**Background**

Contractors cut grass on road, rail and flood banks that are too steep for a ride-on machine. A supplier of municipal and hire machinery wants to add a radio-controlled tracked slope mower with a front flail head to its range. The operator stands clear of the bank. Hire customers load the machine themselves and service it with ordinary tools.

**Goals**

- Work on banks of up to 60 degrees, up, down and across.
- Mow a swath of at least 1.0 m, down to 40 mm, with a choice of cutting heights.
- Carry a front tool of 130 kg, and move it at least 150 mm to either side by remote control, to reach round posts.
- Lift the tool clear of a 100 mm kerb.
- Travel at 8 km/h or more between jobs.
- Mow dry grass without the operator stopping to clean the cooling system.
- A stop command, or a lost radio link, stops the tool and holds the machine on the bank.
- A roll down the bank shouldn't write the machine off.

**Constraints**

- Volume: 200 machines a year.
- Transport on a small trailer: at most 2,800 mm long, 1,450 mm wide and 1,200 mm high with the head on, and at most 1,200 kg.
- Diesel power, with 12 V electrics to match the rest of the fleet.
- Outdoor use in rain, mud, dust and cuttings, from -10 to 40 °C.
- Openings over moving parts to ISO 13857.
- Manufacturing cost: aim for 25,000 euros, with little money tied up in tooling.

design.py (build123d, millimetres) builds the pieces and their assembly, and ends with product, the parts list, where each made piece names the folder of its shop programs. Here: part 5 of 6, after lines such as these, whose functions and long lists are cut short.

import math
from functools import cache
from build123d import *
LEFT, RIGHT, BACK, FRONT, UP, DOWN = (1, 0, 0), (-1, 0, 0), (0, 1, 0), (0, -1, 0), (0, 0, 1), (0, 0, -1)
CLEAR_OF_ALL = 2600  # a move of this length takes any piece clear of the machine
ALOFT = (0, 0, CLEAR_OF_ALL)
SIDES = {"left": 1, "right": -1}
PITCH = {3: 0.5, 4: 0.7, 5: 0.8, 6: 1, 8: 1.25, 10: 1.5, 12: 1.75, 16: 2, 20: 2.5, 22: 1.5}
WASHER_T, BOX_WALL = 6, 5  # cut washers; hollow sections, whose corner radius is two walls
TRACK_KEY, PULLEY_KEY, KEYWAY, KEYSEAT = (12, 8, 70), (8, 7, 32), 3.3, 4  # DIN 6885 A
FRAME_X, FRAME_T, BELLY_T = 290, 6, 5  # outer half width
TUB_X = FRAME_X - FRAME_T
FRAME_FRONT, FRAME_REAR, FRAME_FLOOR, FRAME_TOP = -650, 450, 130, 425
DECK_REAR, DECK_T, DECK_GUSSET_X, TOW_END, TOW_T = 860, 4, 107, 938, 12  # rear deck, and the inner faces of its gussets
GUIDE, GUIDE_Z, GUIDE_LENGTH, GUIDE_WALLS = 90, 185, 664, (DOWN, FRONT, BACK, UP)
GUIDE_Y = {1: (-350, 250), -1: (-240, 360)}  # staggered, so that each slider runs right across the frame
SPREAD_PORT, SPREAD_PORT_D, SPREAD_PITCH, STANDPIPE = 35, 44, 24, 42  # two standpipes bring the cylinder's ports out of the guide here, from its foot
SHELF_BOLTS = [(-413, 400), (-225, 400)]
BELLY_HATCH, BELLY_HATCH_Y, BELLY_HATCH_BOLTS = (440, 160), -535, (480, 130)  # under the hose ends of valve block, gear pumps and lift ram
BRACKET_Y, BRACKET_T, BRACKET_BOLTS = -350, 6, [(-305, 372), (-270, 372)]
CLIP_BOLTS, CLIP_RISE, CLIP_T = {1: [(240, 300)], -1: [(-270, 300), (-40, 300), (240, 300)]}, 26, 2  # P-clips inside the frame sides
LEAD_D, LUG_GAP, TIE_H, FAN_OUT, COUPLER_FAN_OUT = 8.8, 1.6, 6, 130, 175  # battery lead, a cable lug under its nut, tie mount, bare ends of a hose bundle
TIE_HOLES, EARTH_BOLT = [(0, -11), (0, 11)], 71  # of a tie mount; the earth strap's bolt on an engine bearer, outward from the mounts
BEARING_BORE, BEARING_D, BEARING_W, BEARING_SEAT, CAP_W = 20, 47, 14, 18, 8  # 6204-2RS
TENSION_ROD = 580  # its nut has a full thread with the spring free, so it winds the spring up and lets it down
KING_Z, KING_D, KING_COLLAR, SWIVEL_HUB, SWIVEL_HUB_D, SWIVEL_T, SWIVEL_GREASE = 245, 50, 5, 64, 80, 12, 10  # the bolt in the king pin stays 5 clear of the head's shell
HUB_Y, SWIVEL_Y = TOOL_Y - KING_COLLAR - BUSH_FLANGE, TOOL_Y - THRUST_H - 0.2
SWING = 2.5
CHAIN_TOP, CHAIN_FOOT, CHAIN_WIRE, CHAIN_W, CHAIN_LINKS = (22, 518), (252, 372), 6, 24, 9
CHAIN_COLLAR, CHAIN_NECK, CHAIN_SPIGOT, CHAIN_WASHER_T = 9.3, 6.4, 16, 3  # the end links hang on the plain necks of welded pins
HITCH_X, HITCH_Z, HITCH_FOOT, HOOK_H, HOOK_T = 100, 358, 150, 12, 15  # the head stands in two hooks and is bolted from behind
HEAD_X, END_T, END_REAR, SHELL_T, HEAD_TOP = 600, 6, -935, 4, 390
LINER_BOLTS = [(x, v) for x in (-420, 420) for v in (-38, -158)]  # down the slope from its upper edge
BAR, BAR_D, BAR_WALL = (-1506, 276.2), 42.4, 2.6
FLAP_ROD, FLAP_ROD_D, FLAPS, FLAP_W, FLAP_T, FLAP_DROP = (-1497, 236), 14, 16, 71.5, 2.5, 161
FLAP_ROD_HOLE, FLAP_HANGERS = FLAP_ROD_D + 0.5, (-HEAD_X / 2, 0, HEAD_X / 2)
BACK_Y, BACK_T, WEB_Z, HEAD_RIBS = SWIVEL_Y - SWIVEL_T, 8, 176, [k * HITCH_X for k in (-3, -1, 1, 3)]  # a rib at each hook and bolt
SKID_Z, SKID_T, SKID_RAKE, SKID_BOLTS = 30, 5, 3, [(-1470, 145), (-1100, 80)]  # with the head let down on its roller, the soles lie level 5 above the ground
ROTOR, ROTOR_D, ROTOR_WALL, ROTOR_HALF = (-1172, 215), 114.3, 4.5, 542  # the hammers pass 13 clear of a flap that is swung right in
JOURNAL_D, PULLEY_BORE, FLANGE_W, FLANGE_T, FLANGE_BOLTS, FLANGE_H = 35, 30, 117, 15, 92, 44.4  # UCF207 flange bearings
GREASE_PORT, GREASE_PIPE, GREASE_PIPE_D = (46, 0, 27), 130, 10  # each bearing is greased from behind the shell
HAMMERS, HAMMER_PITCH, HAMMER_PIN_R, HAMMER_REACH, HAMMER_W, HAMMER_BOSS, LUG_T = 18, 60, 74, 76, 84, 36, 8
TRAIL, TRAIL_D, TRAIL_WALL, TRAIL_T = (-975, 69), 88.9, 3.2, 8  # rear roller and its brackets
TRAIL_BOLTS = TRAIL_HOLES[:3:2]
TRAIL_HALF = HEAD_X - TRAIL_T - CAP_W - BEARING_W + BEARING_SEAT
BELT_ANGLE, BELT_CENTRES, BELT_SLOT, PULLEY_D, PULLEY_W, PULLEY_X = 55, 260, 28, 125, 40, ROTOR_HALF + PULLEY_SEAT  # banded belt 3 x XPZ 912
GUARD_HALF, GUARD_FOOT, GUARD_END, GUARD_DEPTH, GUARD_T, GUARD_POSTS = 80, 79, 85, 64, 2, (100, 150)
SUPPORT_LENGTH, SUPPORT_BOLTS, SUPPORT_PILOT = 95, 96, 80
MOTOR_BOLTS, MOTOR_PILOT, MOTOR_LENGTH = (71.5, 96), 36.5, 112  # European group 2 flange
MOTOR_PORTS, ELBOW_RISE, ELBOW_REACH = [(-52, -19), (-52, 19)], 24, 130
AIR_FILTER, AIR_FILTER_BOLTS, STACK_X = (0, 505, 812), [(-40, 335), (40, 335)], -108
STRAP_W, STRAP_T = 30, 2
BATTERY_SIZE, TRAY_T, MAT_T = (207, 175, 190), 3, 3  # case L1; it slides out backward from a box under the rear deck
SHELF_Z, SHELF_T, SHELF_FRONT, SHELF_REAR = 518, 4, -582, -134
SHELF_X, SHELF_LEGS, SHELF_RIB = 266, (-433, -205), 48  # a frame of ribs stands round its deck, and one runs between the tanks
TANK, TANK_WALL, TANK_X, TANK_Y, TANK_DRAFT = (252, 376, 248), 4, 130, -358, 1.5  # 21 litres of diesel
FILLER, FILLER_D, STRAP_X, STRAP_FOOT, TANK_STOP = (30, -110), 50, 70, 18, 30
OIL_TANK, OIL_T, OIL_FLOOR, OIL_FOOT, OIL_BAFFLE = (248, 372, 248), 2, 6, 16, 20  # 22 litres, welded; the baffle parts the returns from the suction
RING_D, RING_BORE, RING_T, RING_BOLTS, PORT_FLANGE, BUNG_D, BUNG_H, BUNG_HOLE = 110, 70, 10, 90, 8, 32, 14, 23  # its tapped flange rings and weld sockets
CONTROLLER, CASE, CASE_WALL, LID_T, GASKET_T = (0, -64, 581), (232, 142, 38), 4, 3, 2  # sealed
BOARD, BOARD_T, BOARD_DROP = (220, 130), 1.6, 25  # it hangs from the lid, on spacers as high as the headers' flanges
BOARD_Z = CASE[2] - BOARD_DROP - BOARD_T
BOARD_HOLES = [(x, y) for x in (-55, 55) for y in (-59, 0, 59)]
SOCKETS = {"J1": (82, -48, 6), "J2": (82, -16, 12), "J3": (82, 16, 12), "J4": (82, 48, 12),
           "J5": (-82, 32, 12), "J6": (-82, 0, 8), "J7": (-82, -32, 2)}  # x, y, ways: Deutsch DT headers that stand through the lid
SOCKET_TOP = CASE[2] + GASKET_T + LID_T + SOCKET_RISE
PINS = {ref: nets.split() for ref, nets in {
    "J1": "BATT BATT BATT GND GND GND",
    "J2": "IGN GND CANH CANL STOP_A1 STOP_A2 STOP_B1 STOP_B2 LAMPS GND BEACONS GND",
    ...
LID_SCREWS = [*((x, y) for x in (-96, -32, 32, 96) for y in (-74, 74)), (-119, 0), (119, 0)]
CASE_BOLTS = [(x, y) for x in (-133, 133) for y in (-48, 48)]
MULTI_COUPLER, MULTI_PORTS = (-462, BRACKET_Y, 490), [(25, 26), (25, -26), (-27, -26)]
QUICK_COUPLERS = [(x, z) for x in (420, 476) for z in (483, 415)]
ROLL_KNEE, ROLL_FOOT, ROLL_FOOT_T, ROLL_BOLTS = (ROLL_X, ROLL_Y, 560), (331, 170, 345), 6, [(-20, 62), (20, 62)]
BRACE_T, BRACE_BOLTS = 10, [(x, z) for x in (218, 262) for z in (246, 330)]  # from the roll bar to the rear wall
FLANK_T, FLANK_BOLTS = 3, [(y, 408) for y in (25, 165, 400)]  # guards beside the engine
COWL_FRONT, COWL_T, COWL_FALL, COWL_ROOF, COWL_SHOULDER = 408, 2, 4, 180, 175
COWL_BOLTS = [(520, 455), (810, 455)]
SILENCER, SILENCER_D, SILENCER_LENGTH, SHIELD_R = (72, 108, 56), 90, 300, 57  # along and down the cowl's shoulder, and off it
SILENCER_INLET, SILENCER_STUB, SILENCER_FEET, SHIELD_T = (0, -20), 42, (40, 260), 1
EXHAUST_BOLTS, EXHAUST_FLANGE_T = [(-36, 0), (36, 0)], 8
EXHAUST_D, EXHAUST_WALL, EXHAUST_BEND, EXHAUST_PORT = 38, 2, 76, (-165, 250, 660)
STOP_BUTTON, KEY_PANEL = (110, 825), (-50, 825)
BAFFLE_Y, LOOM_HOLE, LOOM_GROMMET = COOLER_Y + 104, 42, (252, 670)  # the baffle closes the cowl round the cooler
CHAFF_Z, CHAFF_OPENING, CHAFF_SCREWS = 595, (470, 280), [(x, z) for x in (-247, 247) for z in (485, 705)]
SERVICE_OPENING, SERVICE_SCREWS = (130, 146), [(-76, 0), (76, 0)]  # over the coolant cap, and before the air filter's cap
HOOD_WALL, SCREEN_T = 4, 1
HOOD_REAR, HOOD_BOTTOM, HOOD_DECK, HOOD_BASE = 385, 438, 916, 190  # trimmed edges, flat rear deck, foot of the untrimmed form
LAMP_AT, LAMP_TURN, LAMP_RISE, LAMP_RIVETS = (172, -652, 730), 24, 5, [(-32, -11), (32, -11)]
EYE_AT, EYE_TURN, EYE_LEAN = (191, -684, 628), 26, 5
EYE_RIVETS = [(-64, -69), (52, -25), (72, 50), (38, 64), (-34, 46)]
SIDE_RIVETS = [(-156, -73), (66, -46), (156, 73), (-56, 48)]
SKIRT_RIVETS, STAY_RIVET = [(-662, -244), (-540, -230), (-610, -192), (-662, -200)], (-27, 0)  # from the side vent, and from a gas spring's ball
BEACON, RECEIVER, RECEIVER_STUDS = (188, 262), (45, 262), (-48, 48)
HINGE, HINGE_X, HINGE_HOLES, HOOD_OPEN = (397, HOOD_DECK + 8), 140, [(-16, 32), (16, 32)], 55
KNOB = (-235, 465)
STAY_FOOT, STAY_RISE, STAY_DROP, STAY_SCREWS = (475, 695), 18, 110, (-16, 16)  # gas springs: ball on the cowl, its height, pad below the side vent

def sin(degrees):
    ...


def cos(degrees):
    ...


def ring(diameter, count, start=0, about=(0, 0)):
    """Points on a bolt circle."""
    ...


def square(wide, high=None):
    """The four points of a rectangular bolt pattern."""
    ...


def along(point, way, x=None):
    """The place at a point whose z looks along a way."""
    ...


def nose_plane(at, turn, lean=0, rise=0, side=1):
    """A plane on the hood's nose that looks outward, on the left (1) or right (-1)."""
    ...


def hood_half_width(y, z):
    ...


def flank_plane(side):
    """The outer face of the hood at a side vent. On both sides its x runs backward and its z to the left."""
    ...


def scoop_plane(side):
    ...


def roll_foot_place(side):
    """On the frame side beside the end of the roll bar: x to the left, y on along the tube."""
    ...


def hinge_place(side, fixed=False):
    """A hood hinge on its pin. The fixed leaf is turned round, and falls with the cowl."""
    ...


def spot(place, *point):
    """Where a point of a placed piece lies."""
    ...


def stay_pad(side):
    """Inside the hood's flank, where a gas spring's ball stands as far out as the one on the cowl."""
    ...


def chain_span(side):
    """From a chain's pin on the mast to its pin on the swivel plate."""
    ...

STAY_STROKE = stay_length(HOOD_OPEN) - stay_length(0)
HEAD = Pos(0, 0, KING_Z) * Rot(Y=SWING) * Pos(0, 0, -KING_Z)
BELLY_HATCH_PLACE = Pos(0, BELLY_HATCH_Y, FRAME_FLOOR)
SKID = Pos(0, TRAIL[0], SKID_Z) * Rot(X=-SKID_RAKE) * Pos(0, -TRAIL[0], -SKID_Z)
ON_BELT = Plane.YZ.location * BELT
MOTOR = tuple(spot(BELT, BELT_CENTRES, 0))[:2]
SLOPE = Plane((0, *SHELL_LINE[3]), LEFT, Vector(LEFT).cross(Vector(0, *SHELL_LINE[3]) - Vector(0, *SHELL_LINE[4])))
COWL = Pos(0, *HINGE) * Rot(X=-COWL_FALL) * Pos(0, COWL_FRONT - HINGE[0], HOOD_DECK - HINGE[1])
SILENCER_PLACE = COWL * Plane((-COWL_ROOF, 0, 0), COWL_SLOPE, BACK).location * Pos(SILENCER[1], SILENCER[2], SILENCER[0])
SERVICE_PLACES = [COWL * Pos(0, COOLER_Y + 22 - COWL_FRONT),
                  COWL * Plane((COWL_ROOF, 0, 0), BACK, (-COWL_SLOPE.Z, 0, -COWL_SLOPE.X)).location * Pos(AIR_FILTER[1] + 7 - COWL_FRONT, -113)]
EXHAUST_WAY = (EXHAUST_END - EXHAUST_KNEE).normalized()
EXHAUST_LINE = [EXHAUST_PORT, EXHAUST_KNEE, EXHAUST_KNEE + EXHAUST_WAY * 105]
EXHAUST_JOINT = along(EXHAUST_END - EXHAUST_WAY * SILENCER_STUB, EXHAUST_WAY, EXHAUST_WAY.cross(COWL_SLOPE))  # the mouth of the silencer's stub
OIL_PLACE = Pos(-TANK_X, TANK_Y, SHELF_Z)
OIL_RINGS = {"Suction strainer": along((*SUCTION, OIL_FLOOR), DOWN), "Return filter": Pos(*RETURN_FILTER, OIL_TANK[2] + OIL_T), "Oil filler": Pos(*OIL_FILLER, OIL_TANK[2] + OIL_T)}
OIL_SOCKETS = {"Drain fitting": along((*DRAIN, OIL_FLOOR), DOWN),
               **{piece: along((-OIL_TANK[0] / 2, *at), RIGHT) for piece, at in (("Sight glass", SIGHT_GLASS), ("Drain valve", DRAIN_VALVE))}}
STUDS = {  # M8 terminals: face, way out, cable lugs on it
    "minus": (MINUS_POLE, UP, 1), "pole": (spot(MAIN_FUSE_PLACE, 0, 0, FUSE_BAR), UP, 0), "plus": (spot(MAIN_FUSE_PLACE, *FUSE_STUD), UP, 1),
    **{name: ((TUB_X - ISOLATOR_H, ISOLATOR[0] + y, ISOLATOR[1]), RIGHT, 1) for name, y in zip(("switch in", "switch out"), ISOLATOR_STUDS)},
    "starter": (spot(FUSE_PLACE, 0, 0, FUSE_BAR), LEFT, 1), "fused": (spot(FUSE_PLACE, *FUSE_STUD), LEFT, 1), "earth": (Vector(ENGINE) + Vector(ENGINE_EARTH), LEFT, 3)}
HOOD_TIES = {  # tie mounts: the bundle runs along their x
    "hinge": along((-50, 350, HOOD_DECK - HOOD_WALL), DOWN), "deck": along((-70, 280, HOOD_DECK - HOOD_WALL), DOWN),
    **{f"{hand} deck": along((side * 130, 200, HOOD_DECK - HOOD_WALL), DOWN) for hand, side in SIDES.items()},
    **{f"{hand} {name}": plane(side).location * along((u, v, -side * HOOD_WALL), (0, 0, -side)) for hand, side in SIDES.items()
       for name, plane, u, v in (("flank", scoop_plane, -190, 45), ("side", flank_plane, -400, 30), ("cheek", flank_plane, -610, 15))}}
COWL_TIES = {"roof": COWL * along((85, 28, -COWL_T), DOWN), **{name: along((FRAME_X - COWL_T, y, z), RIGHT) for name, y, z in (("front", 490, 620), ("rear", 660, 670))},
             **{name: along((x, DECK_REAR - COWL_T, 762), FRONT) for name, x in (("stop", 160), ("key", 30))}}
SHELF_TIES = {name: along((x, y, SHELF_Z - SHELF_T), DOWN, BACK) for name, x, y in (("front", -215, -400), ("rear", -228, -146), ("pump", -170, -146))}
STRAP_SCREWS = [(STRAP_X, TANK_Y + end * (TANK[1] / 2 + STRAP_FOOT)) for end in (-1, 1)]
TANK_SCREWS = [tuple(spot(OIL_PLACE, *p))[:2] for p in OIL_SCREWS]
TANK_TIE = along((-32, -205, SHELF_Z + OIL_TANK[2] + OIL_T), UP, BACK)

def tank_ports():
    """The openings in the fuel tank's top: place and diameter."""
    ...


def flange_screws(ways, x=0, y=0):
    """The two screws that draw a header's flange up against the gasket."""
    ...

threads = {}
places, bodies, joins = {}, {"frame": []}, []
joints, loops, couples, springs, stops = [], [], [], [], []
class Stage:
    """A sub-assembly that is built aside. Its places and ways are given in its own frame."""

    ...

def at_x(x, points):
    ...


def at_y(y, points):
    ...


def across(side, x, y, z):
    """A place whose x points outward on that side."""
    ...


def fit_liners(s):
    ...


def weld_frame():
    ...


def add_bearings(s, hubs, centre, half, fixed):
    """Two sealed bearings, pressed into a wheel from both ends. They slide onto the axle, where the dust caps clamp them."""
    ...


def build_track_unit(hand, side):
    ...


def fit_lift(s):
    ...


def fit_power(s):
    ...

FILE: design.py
def build_controller():
    """The headers are screwed to the lid first and soldered last, so their pins carry no load."""
    s = Stage("controller", frame=Pos(*CONTROLLER))
    lid, top = Stage("lid and board", frame=s.frame), CASE[2] + GASKET_T + LID_T
    lid.put("Controller lid", (0, 0, CASE[2] + GASKET_T))
    lid.put("Lid gasket", (0, 0, CASE[2]), DOWN)
    headers = [lid.copy(f"Header {ways}", (x, y, BOARD_Z + BOARD_T)) for x, y, ways in SOCKETS.values()]
    lid.step(headers, DOWN)
    lid.step([lid.copy("Board spacer", (x, y, BOARD_Z + BOARD_T)) for x, y in BOARD_HOLES], DOWN)
    lid.fasten("Screw M3x10", [(*p, top) for p in BOARD_HOLES + [p for x, y, ways in SOCKETS.values() for p in flange_screws(ways, x, y)]], UP)
    lid.put("Controller board", (0, 0, BOARD_Z), DOWN, solder=headers)
    lid.fasten("Screw M3x10", [(x, y, BOARD_Z) for x, y in BOARD_HOLES], DOWN)
    s.put("Controller case", (0, 0, 0))
    s.take(lid, UP)
    s.fasten("Lid screw", [(x, y, top) for x, y in LID_SCREWS], UP)
    return s


def build_oil_tank():
    s = Stage("oil tank", frame=OIL_PLACE)
    tray = s.put("Oil tank tray", (0, 0, 0))
    wall = s.put("Oil tank side", (OIL_TANK[0] / 2, 0, 0), UP, weld=tray)
    s.put("Oil baffle", (0, OIL_BAFFLE, OIL_FLOOR + OIL_T), UP, weld=[tray, wall])
    jacket = s.put("Oil tank", (0, 0, 0), UP, weld=[tray, wall])
    s.put("Tie bridge", OIL_PLACE.inverse() * TANK_TIE, UP, weld=jacket)
    for seat, ports in (("Tank ring", OIL_RINGS), ("Weld socket", OIL_SOCKETS)):
        for place in ports.values():
            s.put(seat, place, Plane(place).z_dir, weld=jacket if place.position.Z > OIL_TANK[2] else tray)
    for piece, place in OIL_RINGS.items():
        s.put(piece, place * Pos(0, 0, RING_T), Plane(place).z_dir)
        s.fasten("Bolt M8x16", [spot(place, x, y, RING_T + PORT_FLANGE) for x, y in ring(RING_BOLTS, 4, 45)], Plane(place).z_dir)
    for piece, place in OIL_SOCKETS.items():
        s.put(piece, place * Pos(0, 0, BUNG_H), Plane(place).z_dir)
    return s


def fit_shelf(s):
    """Goes on when all the pressure hoses are tight. Its four bolts are reached from outside."""
    shelf = Stage("shelf")
    plate = shelf.put("Tank shelf", (0, 0, 0))
    beams = [shelf.put("Shelf beam", (0, y + end * SHELF_T / 2, SHELF_Z), (0, end, 0), weld=plate) for end, y in ((-1, SHELF_FRONT), (1, SHELF_REAR))]
    stop, rail = ((TANK[0] + SHELF_T) / 2 - (TANK[2] / 2 - high) * sin(TANK_DRAFT) for high in (TANK_STOP, SHELF_RIB))
    for piece, x in (("Tank stop", TANK_X - stop), ("Shelf rail", TANK_X + rail), ("Shelf rail", -TANK_X - OIL_TANK[0] / 2 - SHELF_T)):
        shelf.put(piece, (x, 0, SHELF_Z), UP, weld=[plate, *beams])
    tray = shelf.put("Controller tray", (0, 0, 0), UP, weld=beams[1])
    shelf.put("Inlet baffle", (0, 0, 0), FRONT, weld=plate)
    shelf.step([shelf.copy("Tie bridge", place, weld=plate) for place in SHELF_TIES.values()], DOWN)
    for side in (1, -1):
        shelf.fasten("Weld nut M8", at_x(side * (TUB_X - SHELF_T), SHELF_BOLTS), (-side, 0, 0), around=[], out=DOWN, weld=plate)
    shelf.fasten("Clinch nut", [(x, y, SHELF_Z - SHELF_T) for x, y in STRAP_SCREWS + TANK_SCREWS], DOWN, press=plate)
    shelf.fasten("Clinch nut", [Vector(CONTROLLER) + Vector(x, y, -SHIELD_T - TRAY_T) for x, y in CASE_BOLTS], DOWN, press=tray)
    for side in (1, -1):
        shelf.put("Hood post", along((side * TUB_X, *KNOB), (side, 0, 0)), (side, 0, 0))
        shelf.fasten("Bolt M8x12", [(side * (TUB_X - SHELF_T), *KNOB)], (-side, 0, 0))
    s.take(shelf, UP)
    for side in (1, -1):
        s.fasten("Bolt M8x20", at_x(side * FRAME_X, SHELF_BOLTS), (side, 0, 0), around=[(side * 60, 0, 0)])
    fuel = Stage("fuel tank", frame=Pos(TANK_X, TANK_Y, SHELF_Z))
    vessel = fuel.put("Fuel tank", (0, 0, 0))
    for piece, (place, _) in zip(("Filler cap", "Fuel sender"), tank_ports()):
        fuel.put(piece, place, UP, weld=vessel)  # their necks are spin-welded
    s.take(fuel, UP)
    s.put("Tank strap", Pos(STRAP_X, TANK_Y, SHELF_Z) * Rot(Z=90), UP)
    s.take(build_oil_tank(), UP)
    s.fasten("Screw M6x10", [*((x, y, SHELF_Z + STRAP_T) for x, y in STRAP_SCREWS), *((x, y, SHELF_Z + OIL_T) for x, y in TANK_SCREWS)], UP)
    s.put("Controller shield", CONTROLLER, UP)
    s.take(build_controller(), UP)
    s.on_washers("Screw M6x16", 6, [Vector(CONTROLLER) + Vector(x, y, 5) for x, y in CASE_BOLTS], UP)

def fit_couplers(s):
    for hand, side in SIDES.items():
        s.put(f"{hand.title()} coupler bracket", (0, 0, 0), (side, 0, 0))
        s.fasten("Bolt M10x20", at_x(side * (FRAME_X + BRACKET_T), BRACKET_BOLTS), (side, 0, 0))
    s.put("Multi coupler", MULTI_COUPLER, FRONT)
    for piece, y, way in (("Cap screw M8x45", -28, FRONT), ("Lock nut M8", BRACKET_T, BACK)):
        s.fasten(piece, [Vector(MULTI_COUPLER) + Vector(x, y, z) for x, z in square(84, 100)], way)
    s.step([s.copy("Quick coupler", along(p, FRONT)) for p in at_y(BRACKET_Y, QUICK_COUPLERS)], FRONT)
    s.fasten("Thin nut M20", at_y(BRACKET_Y + BRACKET_T, QUICK_COUPLERS), BACK)


def fit_cowl(s):
    for hand, side in SIDES.items():
        guard = Stage(f"{hand} flank guard")
        sheet = guard.put("Flank guard", (side * (TUB_X - FLANK_T / 2), 0, 0))
        guard.fasten("Weld nut M8", at_x(side * (TUB_X - FLANK_T), FLANK_BOLTS), (-side, 0, 0), weld=sheet)
        s.take(guard, UP)
        s.fasten("Bolt M8x16", at_x(side * FRAME_X, FLANK_BOLTS), (side, 0, 0))
    cowl = Stage("cowl")
    skin = cowl.put("Rear cowl", (0, 0, 0))
    cowl.put("Cooler baffle", (0, BAFFLE_Y, 0), DOWN, weld=skin)
    grille = cowl.put("Rear grille", (0, DECK_REAR, 0), BACK, weld=skin)
    for name, place in COWL_TIES.items():
        cowl.put("Tie bridge", place, [spot(place, 0, 0, 20) - place.position, Vector(DOWN) * CLEAR_OF_ALL], weld=grille if name in ("stop", "key") else skin)
    outward = spot(SILENCER_PLACE, *BACK) - SILENCER_PLACE.position
    feet = [spot(SILENCER_PLACE, x, -SILENCER[2], z) for x in (-66, 66) for z in SILENCER_FEET]
    panel_screws = [(KEY_PANEL[0] + x, KEY_PANEL[1]) for x in (-77, 77)]
    cowl.fasten("Clinch nut", [p - outward * COWL_T for p in feet], -outward, press=skin)
    cowl.fasten("Clinch nut", hinge_screws(True, -8 - COWL_T), spot(COWL, *DOWN) - COWL.position, press=skin)
    cowl.fasten("Clinch nut", at_y(DECK_REAR - COWL_T, panel_screws + CHAFF_SCREWS), FRONT, press=grille)
    for place in SERVICE_PLACES:
        cowl.fasten("Clinch nut", [spot(place, *p, -COWL_T) for p in SERVICE_SCREWS], -Plane(place).z_dir, press=skin)
    for side in (1, -1):
        cowl.fasten("Clinch nut", stay_screws(side, -COWL_T), (-side, 0, 0), press=skin)
    cowl.put("Key panel", along(*at_y(DECK_REAR, [KEY_PANEL]), BACK), BACK)
    cowl.fasten("Screw M6x16", at_y(DECK_REAR + 6, panel_screws), BACK)
    cowl.put("Stop button", along(*at_y(DECK_REAR, [STOP_BUTTON]), BACK), BACK)
    cowl.put("Panel nut", along(*at_y(DECK_REAR - COWL_T, [STOP_BUTTON]), FRONT), FRONT)
    cowl.put("Loom grommet", along(*at_y(BAFFLE_Y, [LOOM_GROMMET]), FRONT), FRONT, 20)
    s.take(cowl, UP)
    for side in (1, -1):
        s.fasten("Bolt M8x16", at_x(side * FRAME_X, COWL_BOLTS), (side, 0, 0))
    exhaust = Stage("exhaust")
    pipe = exhaust.put("Exhaust pipe", (0, 0, 0))
    exhaust.put("Exhaust flange", EXHAUST_PORT, DOWN, weld=pipe)
    hose = exhaust.put("Exhaust hose", along(EXHAUST_LINE[-1], EXHAUST_WAY, Plane(EXHAUST_JOINT).x_dir), EXHAUST_WAY, weld=pipe)  # lets the engine rock
    exhaust.put("Exhaust clip", EXHAUST_JOINT, EXHAUST_WAY, clamp=hose)
    s.take(exhaust, [(0, 0, 3), (0, -110, 0), ALOFT])
    s.fasten("Bolt M8x20", [Vector(EXHAUST_PORT) + Vector(x, y, EXHAUST_FLANGE_T) for x, y in EXHAUST_BOLTS], UP)
    s.step([s.copy("Exhaust lagging", (0, 0, 0))], in_place="wound")
    fit_roll_bar(s)
    s.put("Pre cleaner", Vector(AIR_FILTER) + Vector(STACK_X, 0, 118), UP, clamp="Air filter-1")
    s.put("Silencer", SILENCER_PLACE, EXHAUST_WAY)
    s.fasten("Screw M6x10", [p + outward * 3 for p in feet], outward)
    s.put("Heat shield", SILENCER_PLACE, outward)
    s.fasten("Screw M6x10", [spot(SILENCER_PLACE, 0, SHIELD_R + SHIELD_T, z) for z in SILENCER_FEET], outward)
    for place in SERVICE_PLACES:
        s.put("Service cover", place, Plane(place).z_dir, 30)
        s.fasten("Screw M6x10", [spot(place, *p, COWL_T) for p in SERVICE_SCREWS], Plane(place).z_dir)
    chaff = Stage("chaff screen")
    frame = chaff.put("Chaff screen", (0, DECK_REAR, 0))
    chaff.put("Chaff mesh", (0, DECK_REAR, CHAFF_Z), FRONT, weld=frame)
    s.take(chaff, BACK)
    s.fasten("Thumb screw", at_y(DECK_REAR + COWL_T, CHAFF_SCREWS), BACK)


def fit_roll_bar(s):
    hoop = Stage("roll bar")
    bar = hoop.put("Roll bar", (0, 0, 0))
    for side in (1, -1):
        hoop.put("Roll bar foot", roll_foot_place(side) * Rot(Y=90 - 90 * side), (0, -1, -1), weld=bar)
        hoop.put("Roll bar brace", across(side, 0, FRAME_REAR + BRACE_T / 2, 0), BACK, weld=bar)
    s.take(hoop, BACK)
    for side in (1, -1):
        s.fasten("Bolt M12x25", [(side * x, FRAME_REAR + BRACE_T, z) for x, z in BRACE_BOLTS], BACK)
        place = roll_foot_place(side)
        s.fasten("Bolt M12x30", [spot(place, side * ROLL_FOOT_T, v, u) for u, v in ROLL_BOLTS], (side, 0, 0))
        s.fasten("Lock nut M12", [spot(place, -side * FRAME_T, v, u) for u, v in ROLL_BOLTS], (-side, 0, 0))


def hinge_screws(fixed, z):
    return [spot(hinge_place(side, fixed), u, -v, z) for side in (1, -1) for u, v in HINGE_HOLES]


def stay_screws(side, off):
    return [(side * (FRAME_X + off), STAY_FOOT[0], STAY_FOOT[1] + v) for v in STAY_SCREWS]


def add_gas_spring(hood, hand, side):
    pad, foot = stay_pad(side), Vector(side * (FRAME_X + STAY_RISE), *STAY_FOOT)
    eye, rod, barrel = spot(pad, 0, 0, STAY_RISE), f"{hand} stay rod", f"{hand} stay barrel"
    place = along(foot, eye - foot, (side, 0, 0))
    hood.step([hood.copy("Hood ball", pad, glue="Hood-1"), hood.copy("Stay barrel", place, barrel), hood.copy("Stay rod", place, rod),
               hood.copy("Cowl ball", along((side * FRAME_X, *STAY_FOOT), (side, 0, 0)), "frame")], [(-side * 30, 0, 0), (0, 0, -CLEAR_OF_ALL)])
    hood.fasten("Long rivet", [spot(pad, *STAY_RIVET, -HOOD_WALL)], -Plane(pad).z_dir, stake="Hood-1")
    hood.joint(f"{hand} stay swing", "hinge", "frame", foot, RIGHT, rod)  # a ball that only swings in one plane
    hood.joint(f"{hand} stay stroke", "slide", rod, (foot + eye) / 2, (eye - foot).normalized(), barrel, range=[0, STAY_STROKE])
    loops.append({"between": [barrel, "hood"], "type": "ball", "at": eye, "axis": RIGHT})


def fit_hood(s):
    hood = Stage("hood", "hood")
    shell = hood.put("Hood", (0, 0, 0))
    for side in (1, -1):
        lamp = nose_plane(LAMP_AT, LAMP_TURN, rise=LAMP_RISE, side=side)
        strip = hood.put("LED strip", lamp.location, lamp.z_dir)
        hood.fasten("Rivet", [spot(lamp.location, u, v, SCREEN_T) for u, v in LAMP_RIVETS], lamp.z_dir, stake=[shell, strip])
        eye = nose_plane(EYE_AT, EYE_TURN, EYE_LEAN, side=side)
        sheet = hood.put("Eye screen", eye.offset(-HOOD_WALL - SCREEN_T / 2).location * Rot(Y=90 - 90 * side), -eye.z_dir, 100)
        hood.fasten("Rivet", [spot(eye.location, side * u, v) for u, v in EYE_RIVETS], eye.z_dir, stake=[shell, sheet])
        for piece, flank, rivets in (("Side screen", scoop_plane(side), SIDE_RIVETS), ("Skirt plate", flank_plane(side), SKIRT_RIVETS)):
            sheet = hood.put(piece, flank.offset(-side * (HOOD_WALL + SCREEN_T / 2)).location, flank.z_dir * -side, 100)
            hood.fasten("Rivet", [spot(flank.location, u, v) for u, v in rivets], flank.z_dir * side, stake=[shell, sheet])
        x, y = side * BEACON[0], BEACON[1]
        hood.step([hood.copy("Beacon base", (x, y, HOOD_DECK)), hood.copy("Beacon lens", (x, y, HOOD_DECK + 16))], UP)
        hood.fasten("Thin nut M12", [(x, y, HOOD_DECK - HOOD_WALL)], DOWN)
        hood.step([hood.copy("Hood leaf", hinge_place(side)), hood.copy("Cowl leaf", hinge_place(side, True), "frame")], UP)
    hood.fasten("Screw M6x20", hinge_screws(False, -4), UP)
    hood.on_washers("Lock nut M6", 6, hinge_screws(False, -8 - HOOD_WALL), DOWN)
    for name, place in HOOD_TIES.items():  # bonded with two-part methacrylate; the one that carries the stop lines over the hinge is riveted too
        mount = hood.put("Tie mount", place, [spot(place, 0, 0, 20) - place.position, Vector(DOWN) * CLEAR_OF_ALL], glue=shell)
        if name == "hinge":
            hood.fasten("Long rivet", [spot(place, *p, -HOOD_WALL) for p in TIE_HOLES], UP, stake=[shell, mount])
    hood.put("Receiver", (*RECEIVER, HOOD_DECK), UP)
    hood.on_washers("Lock nut M5", 5, [(RECEIVER[0] + u, RECEIVER[1], HOOD_DECK - HOOD_WALL) for u in RECEIVER_STUDS], DOWN)
    for hand, side in SIDES.items():
        add_gas_spring(hood, hand, side)
    s.take(hood, [(0, -40, 40), (0, -100, 20), (0, -8, 50), (0, -140, 0), (0, -CLEAR_OF_ALL, CLEAR_OF_ALL)])
    s.fasten("Screw M6x10", hinge_screws(True, -4), spot(COWL, *UP) - COWL.position, around=[(0, 0, 40), (0, -90, 0)])
    turns = 360 * 22 / PITCH[8]
    for hand, side in SIDES.items():
        s.fasten("Screw M6x10", stay_screws(side, 2), (side, 0, 0))
        at = (side * (hood_half_width(*KNOB) + 0.75), *KNOB)
        s.fasten("Hood knob", [at], (side, 0, 0), f"{hand} knob")
        s.joint(f"{hand} knob", "screw", "frame", at, (side, 0, 0), pitch=PITCH[8], range=[0, turns], comes_out=True)
    s.joint("hood", "hinge", "frame", (0, *HINGE), RIGHT, range=[0, HOOD_OPEN], after={f"{hand} knob": turns for hand in SIDES}, holds_by=["Stay barrel-1", "Stay rod-1"])
    stops.append({"joint": "hood", "at": HOOD_OPEN, "between": ["Stay barrel-1", "Stay rod-1"]})


def fit_swivel(s):
    def retain(stage, pins, way, body):
        for piece, off in (("Chain washer", 0), ("Screw M6x10", CHAIN_WASHER_T)):
            stage.fasten(piece, [pin + Vector(way) * (CHAIN_COLLAR + CHAIN_NECK + off) for pin in pins], way, body)

    swivel = Stage("swivel", "head")
    plate = swivel.put("Swivel plate", HEAD * Pos(0, SWIVEL_Y, 0))
    place = HEAD * along((0, HUB_Y, KING_Z), FRONT, DOWN)
    hub = swivel.put("Swivel hub", place, FRONT, weld=plate)
    swivel.step([swivel.copy("Hitch hook", HEAD * Pos(side * HITCH_X, 0, 0), weld=plate) for side in (1, -1)], spot(HEAD, *DOWN) - HEAD.position)
    tops = [pin.position for pin in places["Chain pin"]]
    feet = [spot(HEAD, side * CHAIN_FOOT[0], SWIVEL_Y, CHAIN_FOOT[1]) for side in (1, -1)]
    swivel.fasten("Chain pin", feet, BACK, weld=plate)
    swivel.put("Swivel bush", place, BACK, press=hub)
    swivel.put("Grease nipple", place * along((SWIVEL_HUB_D / 2, 0, SWIVEL_GREASE), LEFT), spot(HEAD, *DOWN) - HEAD.position)
    for k, (side, piece) in enumerate(((1, "Taut chain"), (-1, "Slack chain"))):
        link = along(tops[k] + Vector(FRONT) * (CHAIN_COLLAR + CHAIN_NECK / 2), FRONT, chain_span(side))
        swivel.put(piece, link, BACK, body="tool plate")
    retain(swivel, feet, BACK, "head")
    s.take(swivel, FRONT)
    end = HUB_Y - SWIVEL_HUB - 0.3
    s.fasten("King pin washer", [(0, end, KING_Z)], FRONT, "tool plate")
    s.fasten("Bolt M16x30", [(0, end - WASHER_T, KING_Z)], FRONT, "tool plate")
    retain(s, tops, FRONT, "tool plate")
    s.joint("head swing", "hinge", "tool plate", (0, SWIVEL_Y, KING_Z), FRONT, "head", range=[0, 2 * SWING], holds_by="load")
    stops.extend({"joint": "head swing", "at": end, "between": [plate, rib]} for end, rib in ((0, "Tool rib-1"), (2 * SWING, "Tool rib-2")))


def build_rotor():
    s = Stage("rotor", "rotor", HEAD * Pos(0, *ROTOR))
    s.joint("rotor", "hinge", "head", (0, 0, 0), LEFT)
    drum = s.put("Rotor tube", along((-ROTOR_HALF, 0, 0), LEFT))
    for side, piece in ((1, "Drive stub"), (-1, "Idle stub")):
        s.put(piece, along((side * ROTOR_HALF, 0, 0), (side, 0, 0)), (side, 0, 0), weld=drum)
    stations = [Pos(HAMMER_PITCH * (k - (HAMMERS - 1) / 2), 0, 0) * Rot(X=180 * k + 720 / HAMMERS * (k // 2)) for k in range(HAMMERS)]  # two spirals
    for place in stations:
        s.step([s.copy("Rotor lug", place * Pos(side * (HAMMER_BOSS + LUG_T + 1) / 2, 0), weld=drum) for side in (1, -1)], spot(place, *UP) - place.position)
    for k, place in enumerate(stations, 1):
        pin, half = place * Pos(0, 0, HAMMER_PIN_R), (HAMMER_BOSS + 1) / 2 + LUG_T
        side = -math.copysign(1, place.position.X)  # the bolts draw out toward the middle
        s.put("Hammer", pin, spot(place, *UP) - place.position, body=f"hammer {k}")
        s.put("Flail bolt", along(spot(pin, side * half, 0), (side, 0, 0)), (side, 0, 0), 72)
        s.fasten("Lock nut M12", [spot(pin, -side * half, 0)], (-side, 0, 0))
        s.joint(f"hammer {k}", "hinge", "rotor", pin.position, LEFT, slack=True, holds_by="load")
    for hand, side in SIDES.items():
        place, inward = along((side * HEAD_X, 0, 0), (-side, 0, 0), BACK), (-side, 0, 0)
        shroud, bearing = Stage(f"{hand} anti-wrap ring", "head", s.frame), Stage(f"{hand} rotor bearing", s.body, s.frame)
        plate = shroud.put("Wrap ring plate", place * Pos(0, 0, FLANGE_T))
        shroud.fasten("Weld nut M12", [spot(place, x, y, FLANGE_T + SHELL_T) for x, y in square(FLANGE_BOLTS)], inward, weld=plate)
        shroud.put("Wrap ring", place * Pos(0, 0, FLANGE_T + SHELL_T), inward, weld=plate)
        bearing.step([bearing.copy("Bearing housing", place, "head"), bearing.copy("Bearing insert", place * Pos(0, 0, 1))])
        for x, y in ring(JOURNAL_D + 12, 3)[:2]:  # tightened once the housings are bolted home
            bearing.fasten("Set screw M6x6", [spot(place, x, y, FLANGE_H - 5)], (spot(place, x, y) - place.position).normalized())
        for unit in (shroud, bearing):
            s.take(unit, (side, 0, 0))
    return s


def build_rear_roller():
    s = Stage("rear roller", "rear roller", HEAD * Pos(0, *TRAIL))
    s.joint(s.body, "hinge", "head", (0, 0, 0), LEFT)
    drum = s.put("Roller tube", along((30 - TRAIL_HALF, 0, 0), LEFT))
    ends = [s.put("Roller end", along((side * (TRAIL_HALF - 30), 0, 0), (side, 0, 0)), (side, 0, 0), weld=drum) for side in (1, -1)]
    s.put("Roller spindle", along((0, 0, 0), LEFT), LEFT, body="head")
    s.put("Roller spacer", along((BEARING_SEAT - TRAIL_HALF, 0, 0), LEFT), LEFT, body="head")
    add_bearings(s, ends, (0, 0), TRAIL_HALF, "head")
    for side in (1, -1):
        s.put("Roller bracket", (side * (HEAD_X - TRAIL_T / 2), -TRAIL[0], -TRAIL[1]), (side, 0, 0), body="head")
        s.fasten("Bolt M12x25", [(side * HEAD_X, 0, 0)], (side, 0, 0), "head")
    return s


def fit_rotor_drive(s):
    outside, motor_face = HEAD_X + END_T, HEAD_X - SUPPORT_LENGTH
    s.step([s.copy("Motor support", (HEAD_X, *MOTOR)), s.copy("Support shaft", along((HEAD_X, *MOTOR), LEFT), "tool motor")], [(-100, 0, 0), ALOFT])
    s.on_washers("Bolt M10x25", 10, [spot(ON_BELT, BELT_CENTRES + u, v, outside) for u, v in square(SUPPORT_BOLTS)], LEFT)
    s.fasten("Bolt M8x40", [spot(ON_BELT, BELT_CENTRES + GUARD_END, 0, HEAD_X - 13)], spot(ON_BELT, *LEFT) - ON_BELT.position)
    s.step([s.copy("Tool motor", (motor_face, *MOTOR)), s.copy("Tool motor shaft", along((motor_face, *MOTOR), LEFT), "tool motor", press="Support shaft-1")],
           [(-45, 0, 0), ALOFT])
    s.fasten("Cap screw M8x30", [(motor_face - 18, MOTOR[0] + y, MOTOR[1] + z) for y, z in square(*MOTOR_BOLTS)], RIGHT)
    s.fasten("Hose elbow", [(motor_face + x, MOTOR[0] + y, MOTOR[1] + 40) for x, y in MOTOR_PORTS], UP)
    for body, centre in (("rotor", ROTOR), ("tool motor", MOTOR)):
        place = along((PULLEY_X, *centre), LEFT)
        s.put("Key 8x7", place * Pos(PULLEY_BORE / 2 - KEYSEAT, 0, PULLEY_W / 2), BACK, 20, body)
        s.put("Pulley", place, LEFT, body=body)
        s.put("Set screw M8x16", place * along((-PULLEY_BORE / 2 - 16, 0, PULLEY_W / 2), RIGHT), FRONT, body=body)
    s.step([s.copy("Drive belt", ON_BELT * Pos(0, 0, PULLEY_X))], in_place="wound")  # endless, and laid on with the motor slid down its slots
    s.put("Belt guard", ON_BELT * Pos(0, 0, outside), LEFT)
    s.fasten("Bolt M8x16", [spot(ON_BELT, u, 0, outside + GUARD_DEPTH) for u in GUARD_POSTS], LEFT)
    s.joint("tool motor", "hinge", "head", (HEAD_X, *MOTOR), LEFT)
    couples.append({"follows": "rotor", "drive": "tool motor", "between": ["Pulley-1", "Pulley-2"], "belt": "Drive belt-1"})


def build_head():
    s = Stage("flail head", "head", HEAD)
    outside = HEAD_X + END_T
    shell = s.put("Head shell", (0, 0, 0))
    ends = [s.put(piece, (side * (HEAD_X + END_T / 2), 0, 0), (side, 0, 0), weld=shell) for side, piece in ((1, "Drive end plate"), (-1, "Idle end plate"))]
    s.put("Front bar", along((-HEAD_X, *BAR), LEFT), UP, weld=ends)
    web = s.put("Head web", (0, BACK_Y - BACK_T, WEB_Z), BACK, weld=shell)
    ribs = [s.put("Head rib", (x, 0, 0), BACK, weld=[shell, web]) for x in HEAD_RIBS]
    hitch = Stage("back plate", s.body, HEAD)
    back = hitch.put("Head back plate", (0, BACK_Y, 0), weld=[web, *ribs])
    hitch.fasten("Weld nut M16", [(x, BACK_Y - BACK_T, HITCH_Z) for x in HEAD_RIBS], FRONT, weld=back)
    s.take(hitch, BACK)
    s.put("Head deck", (0, 0, HEAD_TOP), UP, weld=[shell, back])
    s.step([s.copy("Flap hanger", (x, *FLAP_ROD), weld=shell) for x in FLAP_HANGERS], DOWN)
    foot = (HEAD_TOP - ROTOR[1] - (GUARD_HALF - SHELL_T) * cos(BELT_ANGLE)) / sin(BELT_ANGLE)
    s.put("Motor gusset", ON_BELT * along((foot, GUARD_HALF - SHELL_T, HEAD_X), BACK, UP), UP, weld=ends[0])
    s.put("Tension lug", ON_BELT * along((BELT_CENTRES + GUARD_END, 0, HEAD_X), RIGHT, UP), UP, weld=ends[0])
    s.put("Wear liner", SLOPE.offset(-SHELL_T).location, DOWN)
    s.fasten("Screw M10x20", [spot(SLOPE.location, *p, -2 * SHELL_T) for p in LINER_BOLTS], -SLOPE.z_dir)
    s.fasten("Lock nut M10", [spot(SLOPE.location, *p) for p in LINER_BOLTS], SLOPE.z_dir)
    s.step([s.copy("Guard post", ON_BELT * Pos(u, 0, outside + (GUARD_DEPTH - GUARD_T) / 2)) for u in GUARD_POSTS], LEFT)
    s.fasten("Bolt M8x20", [spot(ON_BELT, u, 0, HEAD_X) for u in GUARD_POSTS], RIGHT, around=[], out=DOWN)

    s.take(build_rotor(), DOWN)  # balanced with its hammers on; the weights differ from rotor to rotor and are not drawn
    flange_bolts = [(ROTOR[0] + y, ROTOR[1] + z) for y, z in square(FLANGE_BOLTS)]
    for side in (1, -1):
        s.fasten("Bolt M12x35", at_x(side * outside, flange_bolts), (side, 0, 0))
        for piece, off in (("Grease pipe", 0), ("Grease nipple", GREASE_PIPE)):
            s.put(piece, along((side * (HEAD_X - GREASE_PORT[2]), ROTOR[0] + GREASE_PORT[0] + off, ROTOR[1]), BACK), BACK)
    s.take(build_rear_roller(), DOWN)

    flaps = {f"flap {k}": ((2 * k - 1 - FLAPS) * HEAD_X / FLAPS, *FLAP_ROD) for k in range(1, FLAPS + 1)}
    s.step([s.copy("Flap", at, body) for body, at in flaps.items()], DOWN)
    s.put("Flap rod", along((0, *FLAP_ROD), LEFT), RIGHT)
    for body, at in flaps.items():
        s.joint(body, "hinge", "head", at, LEFT, slack=True)
    for hand, side in SIDES.items():
        s.fasten("Bolt M12x30", at_x(side * outside, TRAIL_BOLTS), (side, 0, 0))
        s.fasten("Lock nut M12", at_x(side * (HEAD_X - TRAIL_T), TRAIL_BOLTS), (-side, 0, 0), around=[], out=BACK)
        runner = Stage(f"{hand} skid", s.body, HEAD)
        sole = runner.put(f"{hand.title()} skid", SKID * Pos(side * outside, 0, 0))
        runner.put("Slot filler", (side * (outside - SKID_T / 2), *ROTOR), (-side, 0, 0), weld=sole)
        s.take(runner, (side, 0, 0))
        s.fasten("Sunk screw M8x25", at_x(side * HEAD_X, SKID_BOLTS), (-side, 0, 0), around=[(-side * 40, 0, 0)], out=DOWN)
        s.fasten("Lock nut M8", at_x(side * (outside + SKID_T), SKID_BOLTS), (side, 0, 0))
        s.fasten("Bolt M8x20", [(side * (outside + SKID_T), *FLAP_ROD)], (side, 0, 0))
    fit_rotor_drive(s)
    return s


def build_mower():
    s = Stage("mower")
    s.take(weld_frame())
    fit_liners(s)
    fit_lift(s)
    fit_power(s)
    fit_couplers(s)
    fit_cowl(s)
    for hand, side in SIDES.items():
        s.take(build_track_unit(hand, side), (side, 0, 0))
        s.fasten("Bolt M16x30", [(-side * FRAME_X, GUIDE_Y[side][0], GUIDE_Z)], (-side, 0, 0))
        s.fasten("Standpipe", [spot(places["Spread barrel"][-1], SPREAD_PORT + end * SPREAD_PITCH / 2, 0, 20) for end in (side, -side)], UP, around=[])
    fit_shelf(s)
    s.put("Belly hatch", BELLY_HATCH_PLACE, DOWN, 20)
    s.fasten("Bolt M8x16", [spot(BELLY_HATCH_PLACE, *p, -DECK_T) for p in square(*BELLY_HATCH_BOLTS)], DOWN)
    fit_hood(s)
    fit_swivel(s)
    s.take(build_head(), [spot(HEAD, 0, 0, HOOK_H + 1) - HEAD.position, Vector(FRONT) * CLEAR_OF_ALL])
    s.fasten("Bolt M16x35", [spot(HEAD, side * HITCH_X, SWIVEL_Y, HITCH_Z) for side in (1, -1)], BACK, "head", around=[(0, 60, 0)])
    return s


# ======== Parts list

GREEN, ORANGE, BLACK, ZINC = "#4fb83c paint", "#f0701c paint", "#1e1f22 paint", "zinc steel"
S235, S355, C45, WEAR = "mild steel S235", "structural steel S355", "steel C45", "wear steel 450 HB"
MADE = {  # material and finish: pieces
    (S355, BLACK): ["Belly", "Left coupler bracket", "Right coupler bracket", "Tank shelf", "Pivot doubler", "Roller bracket",
                    "Left frame side", "Right frame side", "Guide", "Engine bearer", "Pivot boss", "Deck gusset", "Tow eye", "Ram lug", "Lift arm", "Lift beam",
                    "Lift cheek", "Tool plate", "Tool rib", "King pin", "Swivel plate", "Swivel hub", "Fork arm", "Fork yoke", "Idler hub", "Idler wheel", "Pump adapter",
                    "Rotor tube", "Drive stub", "Idle stub", "Rotor lug", "Roller tube", "Roller end", "Hitch hook", "Chain pin",
                    "Shelf beam", "Shelf rail", "Belly hatch", "Lift stop"],
    (S235, BLACK): ["Rear deck", "Tank stop", "Battery tray", "Battery strap", "Flank guard", "Controller tray", "Inlet baffle", "Rear cowl", "Rear grille",
                    "Wrap ring", "Wrap ring plate", "Battery hatch", "Oil tank", "Oil tank tray", "Oil tank side", "Tank ring", "Cooler baffle", "Chaff screen", "Service cover"],
    (S235, "steel"): ["Oil baffle", "Roller spacer"],
    (S235, "#34363a paint"): ["Flap"],
    ("steel DC01", BLACK): ["Eye screen", "Side screen", "Skirt plate", "Fan guard"],
    (S355, ORANGE): ["Inner carriage plate", "Outer carriage plate", "Spring bulkhead", "Motor rib", "Slider", "Mast", "Roll bar", "Roll bar foot", "Roll bar brace"],
    (S235, ORANGE): ["Carriage cover", "Left skid", "Right skid", "Slot filler", "Belt guard"],
    (S355, GREEN): ["Drive end plate", "Idle end plate", "Head rib", "Head back plate", "Head deck", "Head web", "Flap hanger", "Motor gusset", "Tension lug", "Wear liner"],
    (S235, GREEN): ["Head shell", "Front bar"],
    (S235, ZINC): ["End washer", "Pin washer", "King pin washer", "Chain washer", "Tank strap", "Flap rod", "Liner keeper", "Rail end plate", "Rod washer"],
    ("free-cutting steel 11SMnPb30", ZINC): ["Dust cap", "Spring seat", "Guard post", "Hood post"],
    (C45, ZINC): ["Roller axle", "Idler axle", "Slide bush", "Pivot pin", "Ram pin", "Roller spindle"],
    (C45, BLACK): ["Track roller"],
    ("alloy steel 42CrMo4", "chrome"): ["Rail"],
    (WEAR, BLACK): ["Sprocket"],
    ("alloy steel 42CrMo4", BLACK): ["Hammer", "Sprocket hub"],
    ("spring steel", BLACK): ["Recoil spring"],
    ("phosphor bronze", "phosphor bronze"): ["Pivot bush", "Rail bush", "Swivel bush"],
    ("stainless steel 304", "stainless steel"): ["Exhaust pipe", "Exhaust flange", "Heat shield", "Controller shield"],
    ("galvanised steel DX51D", ZINC): ["Liner shim"],
    ("acetal (POM)", "black plastic"): ["Thrust pad", "Guide liner", "Track slide"],
    ("PA6", "#d9d6c8 plastic"): ["Fuel tank"],
    ("PA12", "#34363a paint"): ["Controller case"],
    ("silicone", "black rubber"): ["Lid gasket"],
    ("aluminium 5052-H32", "aluminium"): ["Controller lid"],
    ("ASA", "#45b032 plastic"): ["Hood"],
    ("FR4", "green plastic"): ["Controller board"],
}
RUBBER, IRON, STEEL, PLASTIC = "black rubber", "#3a3d42 paint", "steel", "black plastic"
UNITS = {  # what is bought: its pieces with finish, material and grams
    "three-cylinder diesel engine 22.2 kW 85.9 Nm with slope sump, 12 V starter, 40 A alternator and relays": [
        ("Engine", "#6d7378 paint", "cast iron", 104000), ("Crankshaft", STEEL, STEEL, 22000), ("Fan pulley", STEEL, STEEL, 900), ("Alternator pulley", STEEL, STEEL, 400)],
    "V-belt AVX10 x 1000": [("Fan belt", RUBBER, "rubber", 90)],
    "variable-pitch reversing fan 340 mm with screw-on hub, whose blades turn over by way of flat": [("Fan", PLASTIC, "PA6", 2600)],
    "pitch actuator 12 V 2 A for the reversing fan, with spring return": [("Fan actuator", "aluminium", "aluminium", 900)],
    "woven steel wire mesh, aperture 1.6, wire 0.4, hemmed": [("Chaff mesh", BLACK, STEEL, 190)],
    "combined water and oil cooler with shroud and rubber feet": [("Cooler", "aluminium", "aluminium", 15000)],
    "coolant hose 30 mm": [("Coolant hose", RUBBER, "rubber EPDM", 140)],
    "intake hose 44 mm": [("Intake hose", RUBBER, "rubber EPDM", 190)],
    "formed suction hose 32 mm with wire helix": [("Suction hose", RUBBER, "rubber NBR", 560)],
    "worm-drive hose clip 32-50": [("Suction clip", ZINC, STEEL, 26)],
    "worm-drive hose clip 25-40": [("Small worm clip", ZINC, STEEL, 24)],
    "worm-drive hose clip 40-60": [("Large worm clip", ZINC, STEEL, 28)],
    "dry air filter 4 inch with bracket": [("Air filter", PLASTIC, "PP", 1500)],
    "spinning pre-cleaner 50 mm with clip": [("Pre cleaner", "#2a1d1c plastic", "PP", 400)],
    "stainless exhaust bellows 38 mm with a weld end, a slit cuff and silica lagging": [("Exhaust hose", "aluminium", "stainless steel 304", 300)],
    "woven silica exhaust tape with foil face and stainless ties": [("Exhaust lagging", "aluminium", "fabric", 90)],
    "stainless exhaust band clamp 40-43 with M8 bolt": [("Exhaust clip", "stainless steel", "stainless steel 304", 75)],
    "silencer 90 x 300": [("Silencer", "stainless steel", "stainless steel 304", 3600)],
    "captive fail-safe engine mount 64 x 50 M10, 350 N/mm": [("Engine mount", ZINC, STEEL, 480)],
    "curved-tooth flywheel flange SAE 6.5": [("Coupling flange", PLASTIC, "PA6-GF30", 450)],
    "curved-tooth coupling hub, spline 13T 16/32": [("Coupling hub", STEEL, STEEL, 560)],
    "tandem closed-loop piston pump 2 x 18 cc SAE B, 12 V controls and brake valve": [("Travel pump", IRON, "cast iron", 22000), ("Pump shaft", STEEL, STEEL, 420)],
    "tandem gear pump 14 + 6 cc SAE A": [("Gear pump", "aluminium", "aluminium", 6200)],
    "hydraulic valve block 12 V with relief, charge, load-holding and float valves": [("Valve block", "aluminium", "aluminium", 14000)],
    "orbital hydraulic motor 315 cc with spring-applied brake": [
        ("Left track motor", IRON, "cast iron", 21000), ("Right track motor", IRON, "cast iron", 21000), ("Track motor shaft", STEEL, STEEL, 2200)],
    "rubber track 200 x 72 x 44": [("Rubber track", "#2c2c2e rubber", "rubber NR", 40000)],
    "hydraulic cylinder 40/25 x 200": [("Spread barrel", BLACK, STEEL, 2900), ("Spread rod", "chrome", STEEL, 2700)],
    "hydraulic cylinder 50/30 x 62 with bronze-bushed eyes": [("Lift barrel", BLACK, STEEL, 2700), ("Lift rod", "chrome", STEEL, 1700)],
    "through-rod hydraulic cylinder 40/25 x 400": [("Shift barrel", BLACK, STEEL, 3400), ("Shift rod", "chrome", STEEL, 4300)],
    "metal-cased rod wiper 45 x 53 x 4": [("Rail wiper", RUBBER, "rubber NBR", 6)],
    "long straight hose adapter M12 x 1.5": [("Standpipe", ZINC, STEEL, 45)],
    "hydraulic gear motor 14 cc group 2": [("Tool motor", "aluminium", "aluminium", 3500), ("Tool motor shaft", STEEL, STEEL, 180)],
    "bearing support for group 2 motors, shaft 30": [("Motor support", ORANGE, "cast iron", 4600), ("Support shaft", STEEL, STEEL, 1100)],
    "swivel elbow M22 x 1.5 with hose tail": [("Hose elbow", ZINC, STEEL, 380)],
    "lever multi-coupler for four lines": [("Multi coupler", ZINC, STEEL, 3800)],
    "bulkhead quick coupler 3/8 inch": [("Quick coupler", ZINC, STEEL, 300)],
    "grease nipple extension M6 x 130": [("Grease pipe", ZINC, STEEL, 75)],
    "flange bearing UCF207 with single-lip seals and flingers, regreasable, for 3700 rpm": [("Bearing housing", IRON, "cast iron", 1100), ("Bearing insert", STEEL, STEEL, 400)],
    "V-pulley SPZ 125-3 bored 30 with keyway": [("Pulley", "blackened steel", "cast iron", 2100)],
    "banded V-belt 3 x XPZ 912": [("Drive belt", RUBBER, "rubber", 240)],
    "link chain 6 x 33, nine links, left": [("Taut chain", ZINC, STEEL, 190)],
    "link chain 6 x 33, nine links, right": [("Slack chain", ZINC, STEEL, 190)],
    "tank-top return filter 120 L/min with O-ring": [("Return filter", "aluminium", "aluminium", 1300)],
    "flanged filler-breather with check valve and O-ring": [("Oil filler", ZINC, STEEL, 450)],
    "flanged suction spigot 32 mm with strainer and O-ring": [("Suction strainer", "aluminium", "aluminium", 550)],
    "weld socket M22 x 1.5": [("Weld socket", BLACK, STEEL, 48)],
    "oil sight glass M22 x 1.5": [("Sight glass", "aluminium", "aluminium", 20)],
    "oil drain valve M22 x 1.5 with cap, opened by its drain hose": [("Drain valve", ZINC, STEEL, 90)],
    "filler neck with vented roll-over cap": [("Filler cap", PLASTIC, "PA6", 90)],
    "fuel pick-up with return-fed swirl pot 0.5 L, level sender and neck": [("Fuel sender", PLASTIC, "PA6", 380)],
    "hose adapter M22 x 1.5 to 3/8 inch with bonded seal": [("Drain fitting", ZINC, STEEL, 90)],
    "AGM battery 12 V 50 Ah 540 A": [("Battery", PLASTIC, "PP", 15000)],
    "self-adhesive cellular rubber mat 5 mm": [("Battery mat", RUBBER, "rubber EPDM", 25)],
    "terminal fuse 12 V 20 A on a bar for an M8 stud": [("Terminal fuse", PLASTIC, "PA6", 45)],
    "terminal fuse 12 V 175 A on an insulated bar for an M8 stud": [("Main fuse", PLASTIC, "PA6", 60)],
    "push-on insulating boot for an M8 terminal": [("Terminal boot", "#c0281e rubber", "rubber EPDM", 4)],
    "battery isolator switch 12 V 250 A": [("Isolator", "#c0281e plastic", "PA6", 180)],
    "emergency stop button 22 mm 12 V 16 A with two break contacts": [("Stop button", "#c0281e plastic", "PA6", 60)],
    "panel nut M22 x 1.5": [("Panel nut", ZINC, STEEL, 12)],

    "key switch panel 12 V with warning lamps and buzzer": [("Key panel", PLASTIC, "PA6", 320)],
    "rubber grommet 54 x 44": [("Grommet", RUBBER, "rubber NBR", 22)],
    "rubber grommet 36 x 26": [("Lead grommet", RUBBER, "rubber NBR", 10)],
    "rubber grommet 42 x 32": [("Loom grommet", RUBBER, "rubber NBR", 10)],
    **{f"sealed flanged board header Deutsch DT, {ways} ways": [(f"Header {ways}", PLASTIC, "PA6", 12 + 2 * ways)] for ways in (2, 6, 8, 12)},
    "knurled thumb screw DIN 464 M6 x 10": [("Thumb screw", ZINC, STEEL, 28)],
    "lined P-clip 28 mm": [("Hose clip", ZINC, STEEL, 28)],
    "lined P-clip 9 mm": [("Lead clip", ZINC, STEEL, 14)],
    "screw-on cable tie mount 16 x 32, heat-stabilised": [("Tie mount", PLASTIC, "PA6", 1.5)],
    "weld-on cable tie bridge": [("Tie bridge", BLACK, STEEL, 6)],
    "hexagon spacer M3 x 25, tapped blind at both ends": [("Board spacer", ZINC, STEEL, 4)],
    "LED strip lamp 12 V 4 W with steel fixing tabs and an M8 connector on its back": [("LED strip", "white plastic", "PC", 70)],
    "amber LED beacon 12 V 3 W with an M12 connector in its stem": [("Beacon base", PLASTIC, "PA6", 60), ("Beacon lens", "#ff8a1e plastic", "PC", 30)],
    "radio receiver 12 V 2 W with CAN and two stop contacts": [("Receiver", PLASTIC, "PA6", 520)],
    "gas spring 8/18, 200 N, which locks when it is out, with ball plates": [
        ("Stay barrel", BLACK, STEEL, 160), ("Stay rod", "blackened steel", STEEL, 215), ("Hood ball", ZINC, STEEL, 55), ("Cowl ball", ZINC, STEEL, 30)],
    "butt hinge 56 mm": [("Hood leaf", "stainless steel", "stainless steel 304", 90), ("Cowl leaf", "stainless steel", "stainless steel 304", 110)],
    "star knob M8 x 20": [("Hood knob", PLASTIC, "PA6", 45)],
    "flail bolt M12 x 70, class 10.9, with a plain shank of 50": [("Flail bolt", ZINC, STEEL, 78)],
    "grease nipple DIN 71412 A M6": [("Grease nipple", ZINC, STEEL, 3)],
    **{f"weld nut DIN 929 M{d}": [(f"Weld nut M{d}", BLACK, STEEL, grams)] for d, grams in ((8, 5), (10, 10), (12, 14), (16, 29))},
    "parallel key DIN 6885 A 12 x 8 x 70": [("Key 12x8", STEEL, STEEL, 51)],
    "parallel key DIN 6885 A 8 x 7 x 32": [("Key 8x7", STEEL, STEEL, 13)],
}
STANDARD = {"Inner ring": "BEARING 6204", "Outer ring": "BEARING 6204", "Tension rod": f"ROD M20x{TENSION_ROD}", "Clinch nut": "CLINCH M6", "Rivet": "RIVET 4x5",
            "Long rivet": "RIVET 4x6", "Lid screw": "TAPPING 2.9x13", "Thin nut M20": "ISO4035 M20x1.5"}
FASTENERS = {"Set screw": "ISO4026", "Bolt": "ISO4017", "Screw": "ISO7380", "Cap screw": "ISO4762", "Nut": "ISO4032", "Thin nut": "ISO4035", "Lock nut": "ISO7040",
             "Sunk screw": "ISO10642", "Washer": "ISO7089"}  # class 8.8; threads without a lock nut get medium thread-locker


def parts_list():
    pieces = {name: {"folder": name.lower().replace(" ", "_"), "material": material, "finish": finish} for (material, finish), names in MADE.items() for name in names}
    for unit, parts in UNITS.items():
        for name, finish, material, grams in parts:
            pieces[name] = {"bought": unit, "finish": finish, "material": material, "grams": grams, "threads": threads.get(name, [])}
    for name in places.keys() - pieces.keys():
        kind, _, size = name.rpartition(" ")
        pieces[name] = {"bought": STANDARD.get(name) or f"{FASTENERS[kind]} {size}", "finish": STEEL if name.endswith("ring") else ZINC}
    return dict(sorted(pieces.items()))


def copies(name, piece):
    return [place * piece for place in places[name]]


# ======== Harnesses and hoses
# BATT   12 V from the battery through a 175 A fuse on its pole and the isolator: starter (200 A for seconds), alternator 40 A, and through a 20 A fuse on the
#        starter the controller's J1 (10 A). Minus goes to the engine, and a strap bonds the frame to it, so a lead that chafes through blows the fuse.
# IGN    12 V, fuse F2 5 A, through the key switch on J4: logic (5 V), receiver, lamps and beacons on J2, panel on J4
# COILS  12 V, fuse F1 15 A, through relays K1 and K2 in series. Each relay's coil lies behind its own contact of the stop button (J4), its own stop
#        contact of the receiver (J2) and a transistor of the processor, which reads both stop lines and both contacts back and won't start if one has stuck.
#        It feeds the travel and brake coils (J6), the valve coils (J5) and the engine's relays and throttle (J3), each through a high-side MOSFET, so a wire
#        that chafes on the frame starts nothing. Shunts measure the travel currents, and tool, lift, brake, start and run are read back.
#        A stop centres the pumps, lets the brakes fall in, and stops tool and engine.
# Inputs: oil pressure, water temperature and charge on J3, fuel level on J7; CAN to the receiver and the panel.
# The fan is belt-driven. Its pitch actuator (J3, 2 A from COILS) reverses it for ten seconds every few minutes, and on a key of the transmitter.
# The two CAN wires are twisted together inside their braid
# Oil: tank, gear pumps, valve block, cooler, filter, tank. The service pump's carry-over charges the travel pump, whose case drains to the tank.
# Pressure hose is the compact kind to ISO 11237 R19, for 280 bar. It may be bent to R90 at 21 across, R65 at 17 and R45 at 11.

CONTROLLER_FITTED = "Screw M6x16-6"


def end(on, by, at, out, **more):
    return {"on": on, "by": by, "at": at, "out": out, **more}


def plug(ref):
    x, y, ways = SOCKETS[ref]
    k = [name for name, socket in SOCKETS.items() if socket[2] == ways].index(ref)
    return end(f"Header {ways}-{k + 1}", f"Deutsch {ways}", Vector(CONTROLLER) + Vector(x, y, SOCKET_TOP), UP, row=LEFT, keyed=f"key {'ABCD'[k]}")


def lug(on, stud, out, level=0):
    at, axis, _ = STUDS[stud]
    return end(on, "ring M8", Vector(at) + Vector(axis) * level * LUG_GAP, out, row=axis)


def tied(place, radius):
    """A cable tie on the mount or bridge that lies at this place."""
    copy = next(f"{piece}-{k}" for piece in ("Tie mount", "Tie bridge") for k, p in enumerate(places[piece], 1) if (p.position - place.position).length < 0.1)
    return {"tie": copy, "at": spot(place, 0, 0, TIE_H + radius), "along": spot(place, *LEFT) - place.position}


def clipped(piece, side, diameter):
    return {f"c{k}": {"by": f"{piece}-{k}", "at": (side * (TUB_X - CLIP_T - diameter / 2), y, z + CLIP_RISE), "along": BACK} for k, (y, z) in enumerate(CLIP_BOLTS[side], 1)}


def leads(ref, to, *wires, pins=range(1, 13)):
    """Wires from a socket of the controller to these pins of another end: its pin, mm2, colour, amps."""
    return [[PINS[ref][pin - 1], f"{ref}.{pin}", f"{to}.{k}", f"{size} mm2 {colour} flex", amps] for k, (pin, size, colour, amps) in zip(pins, wires)]
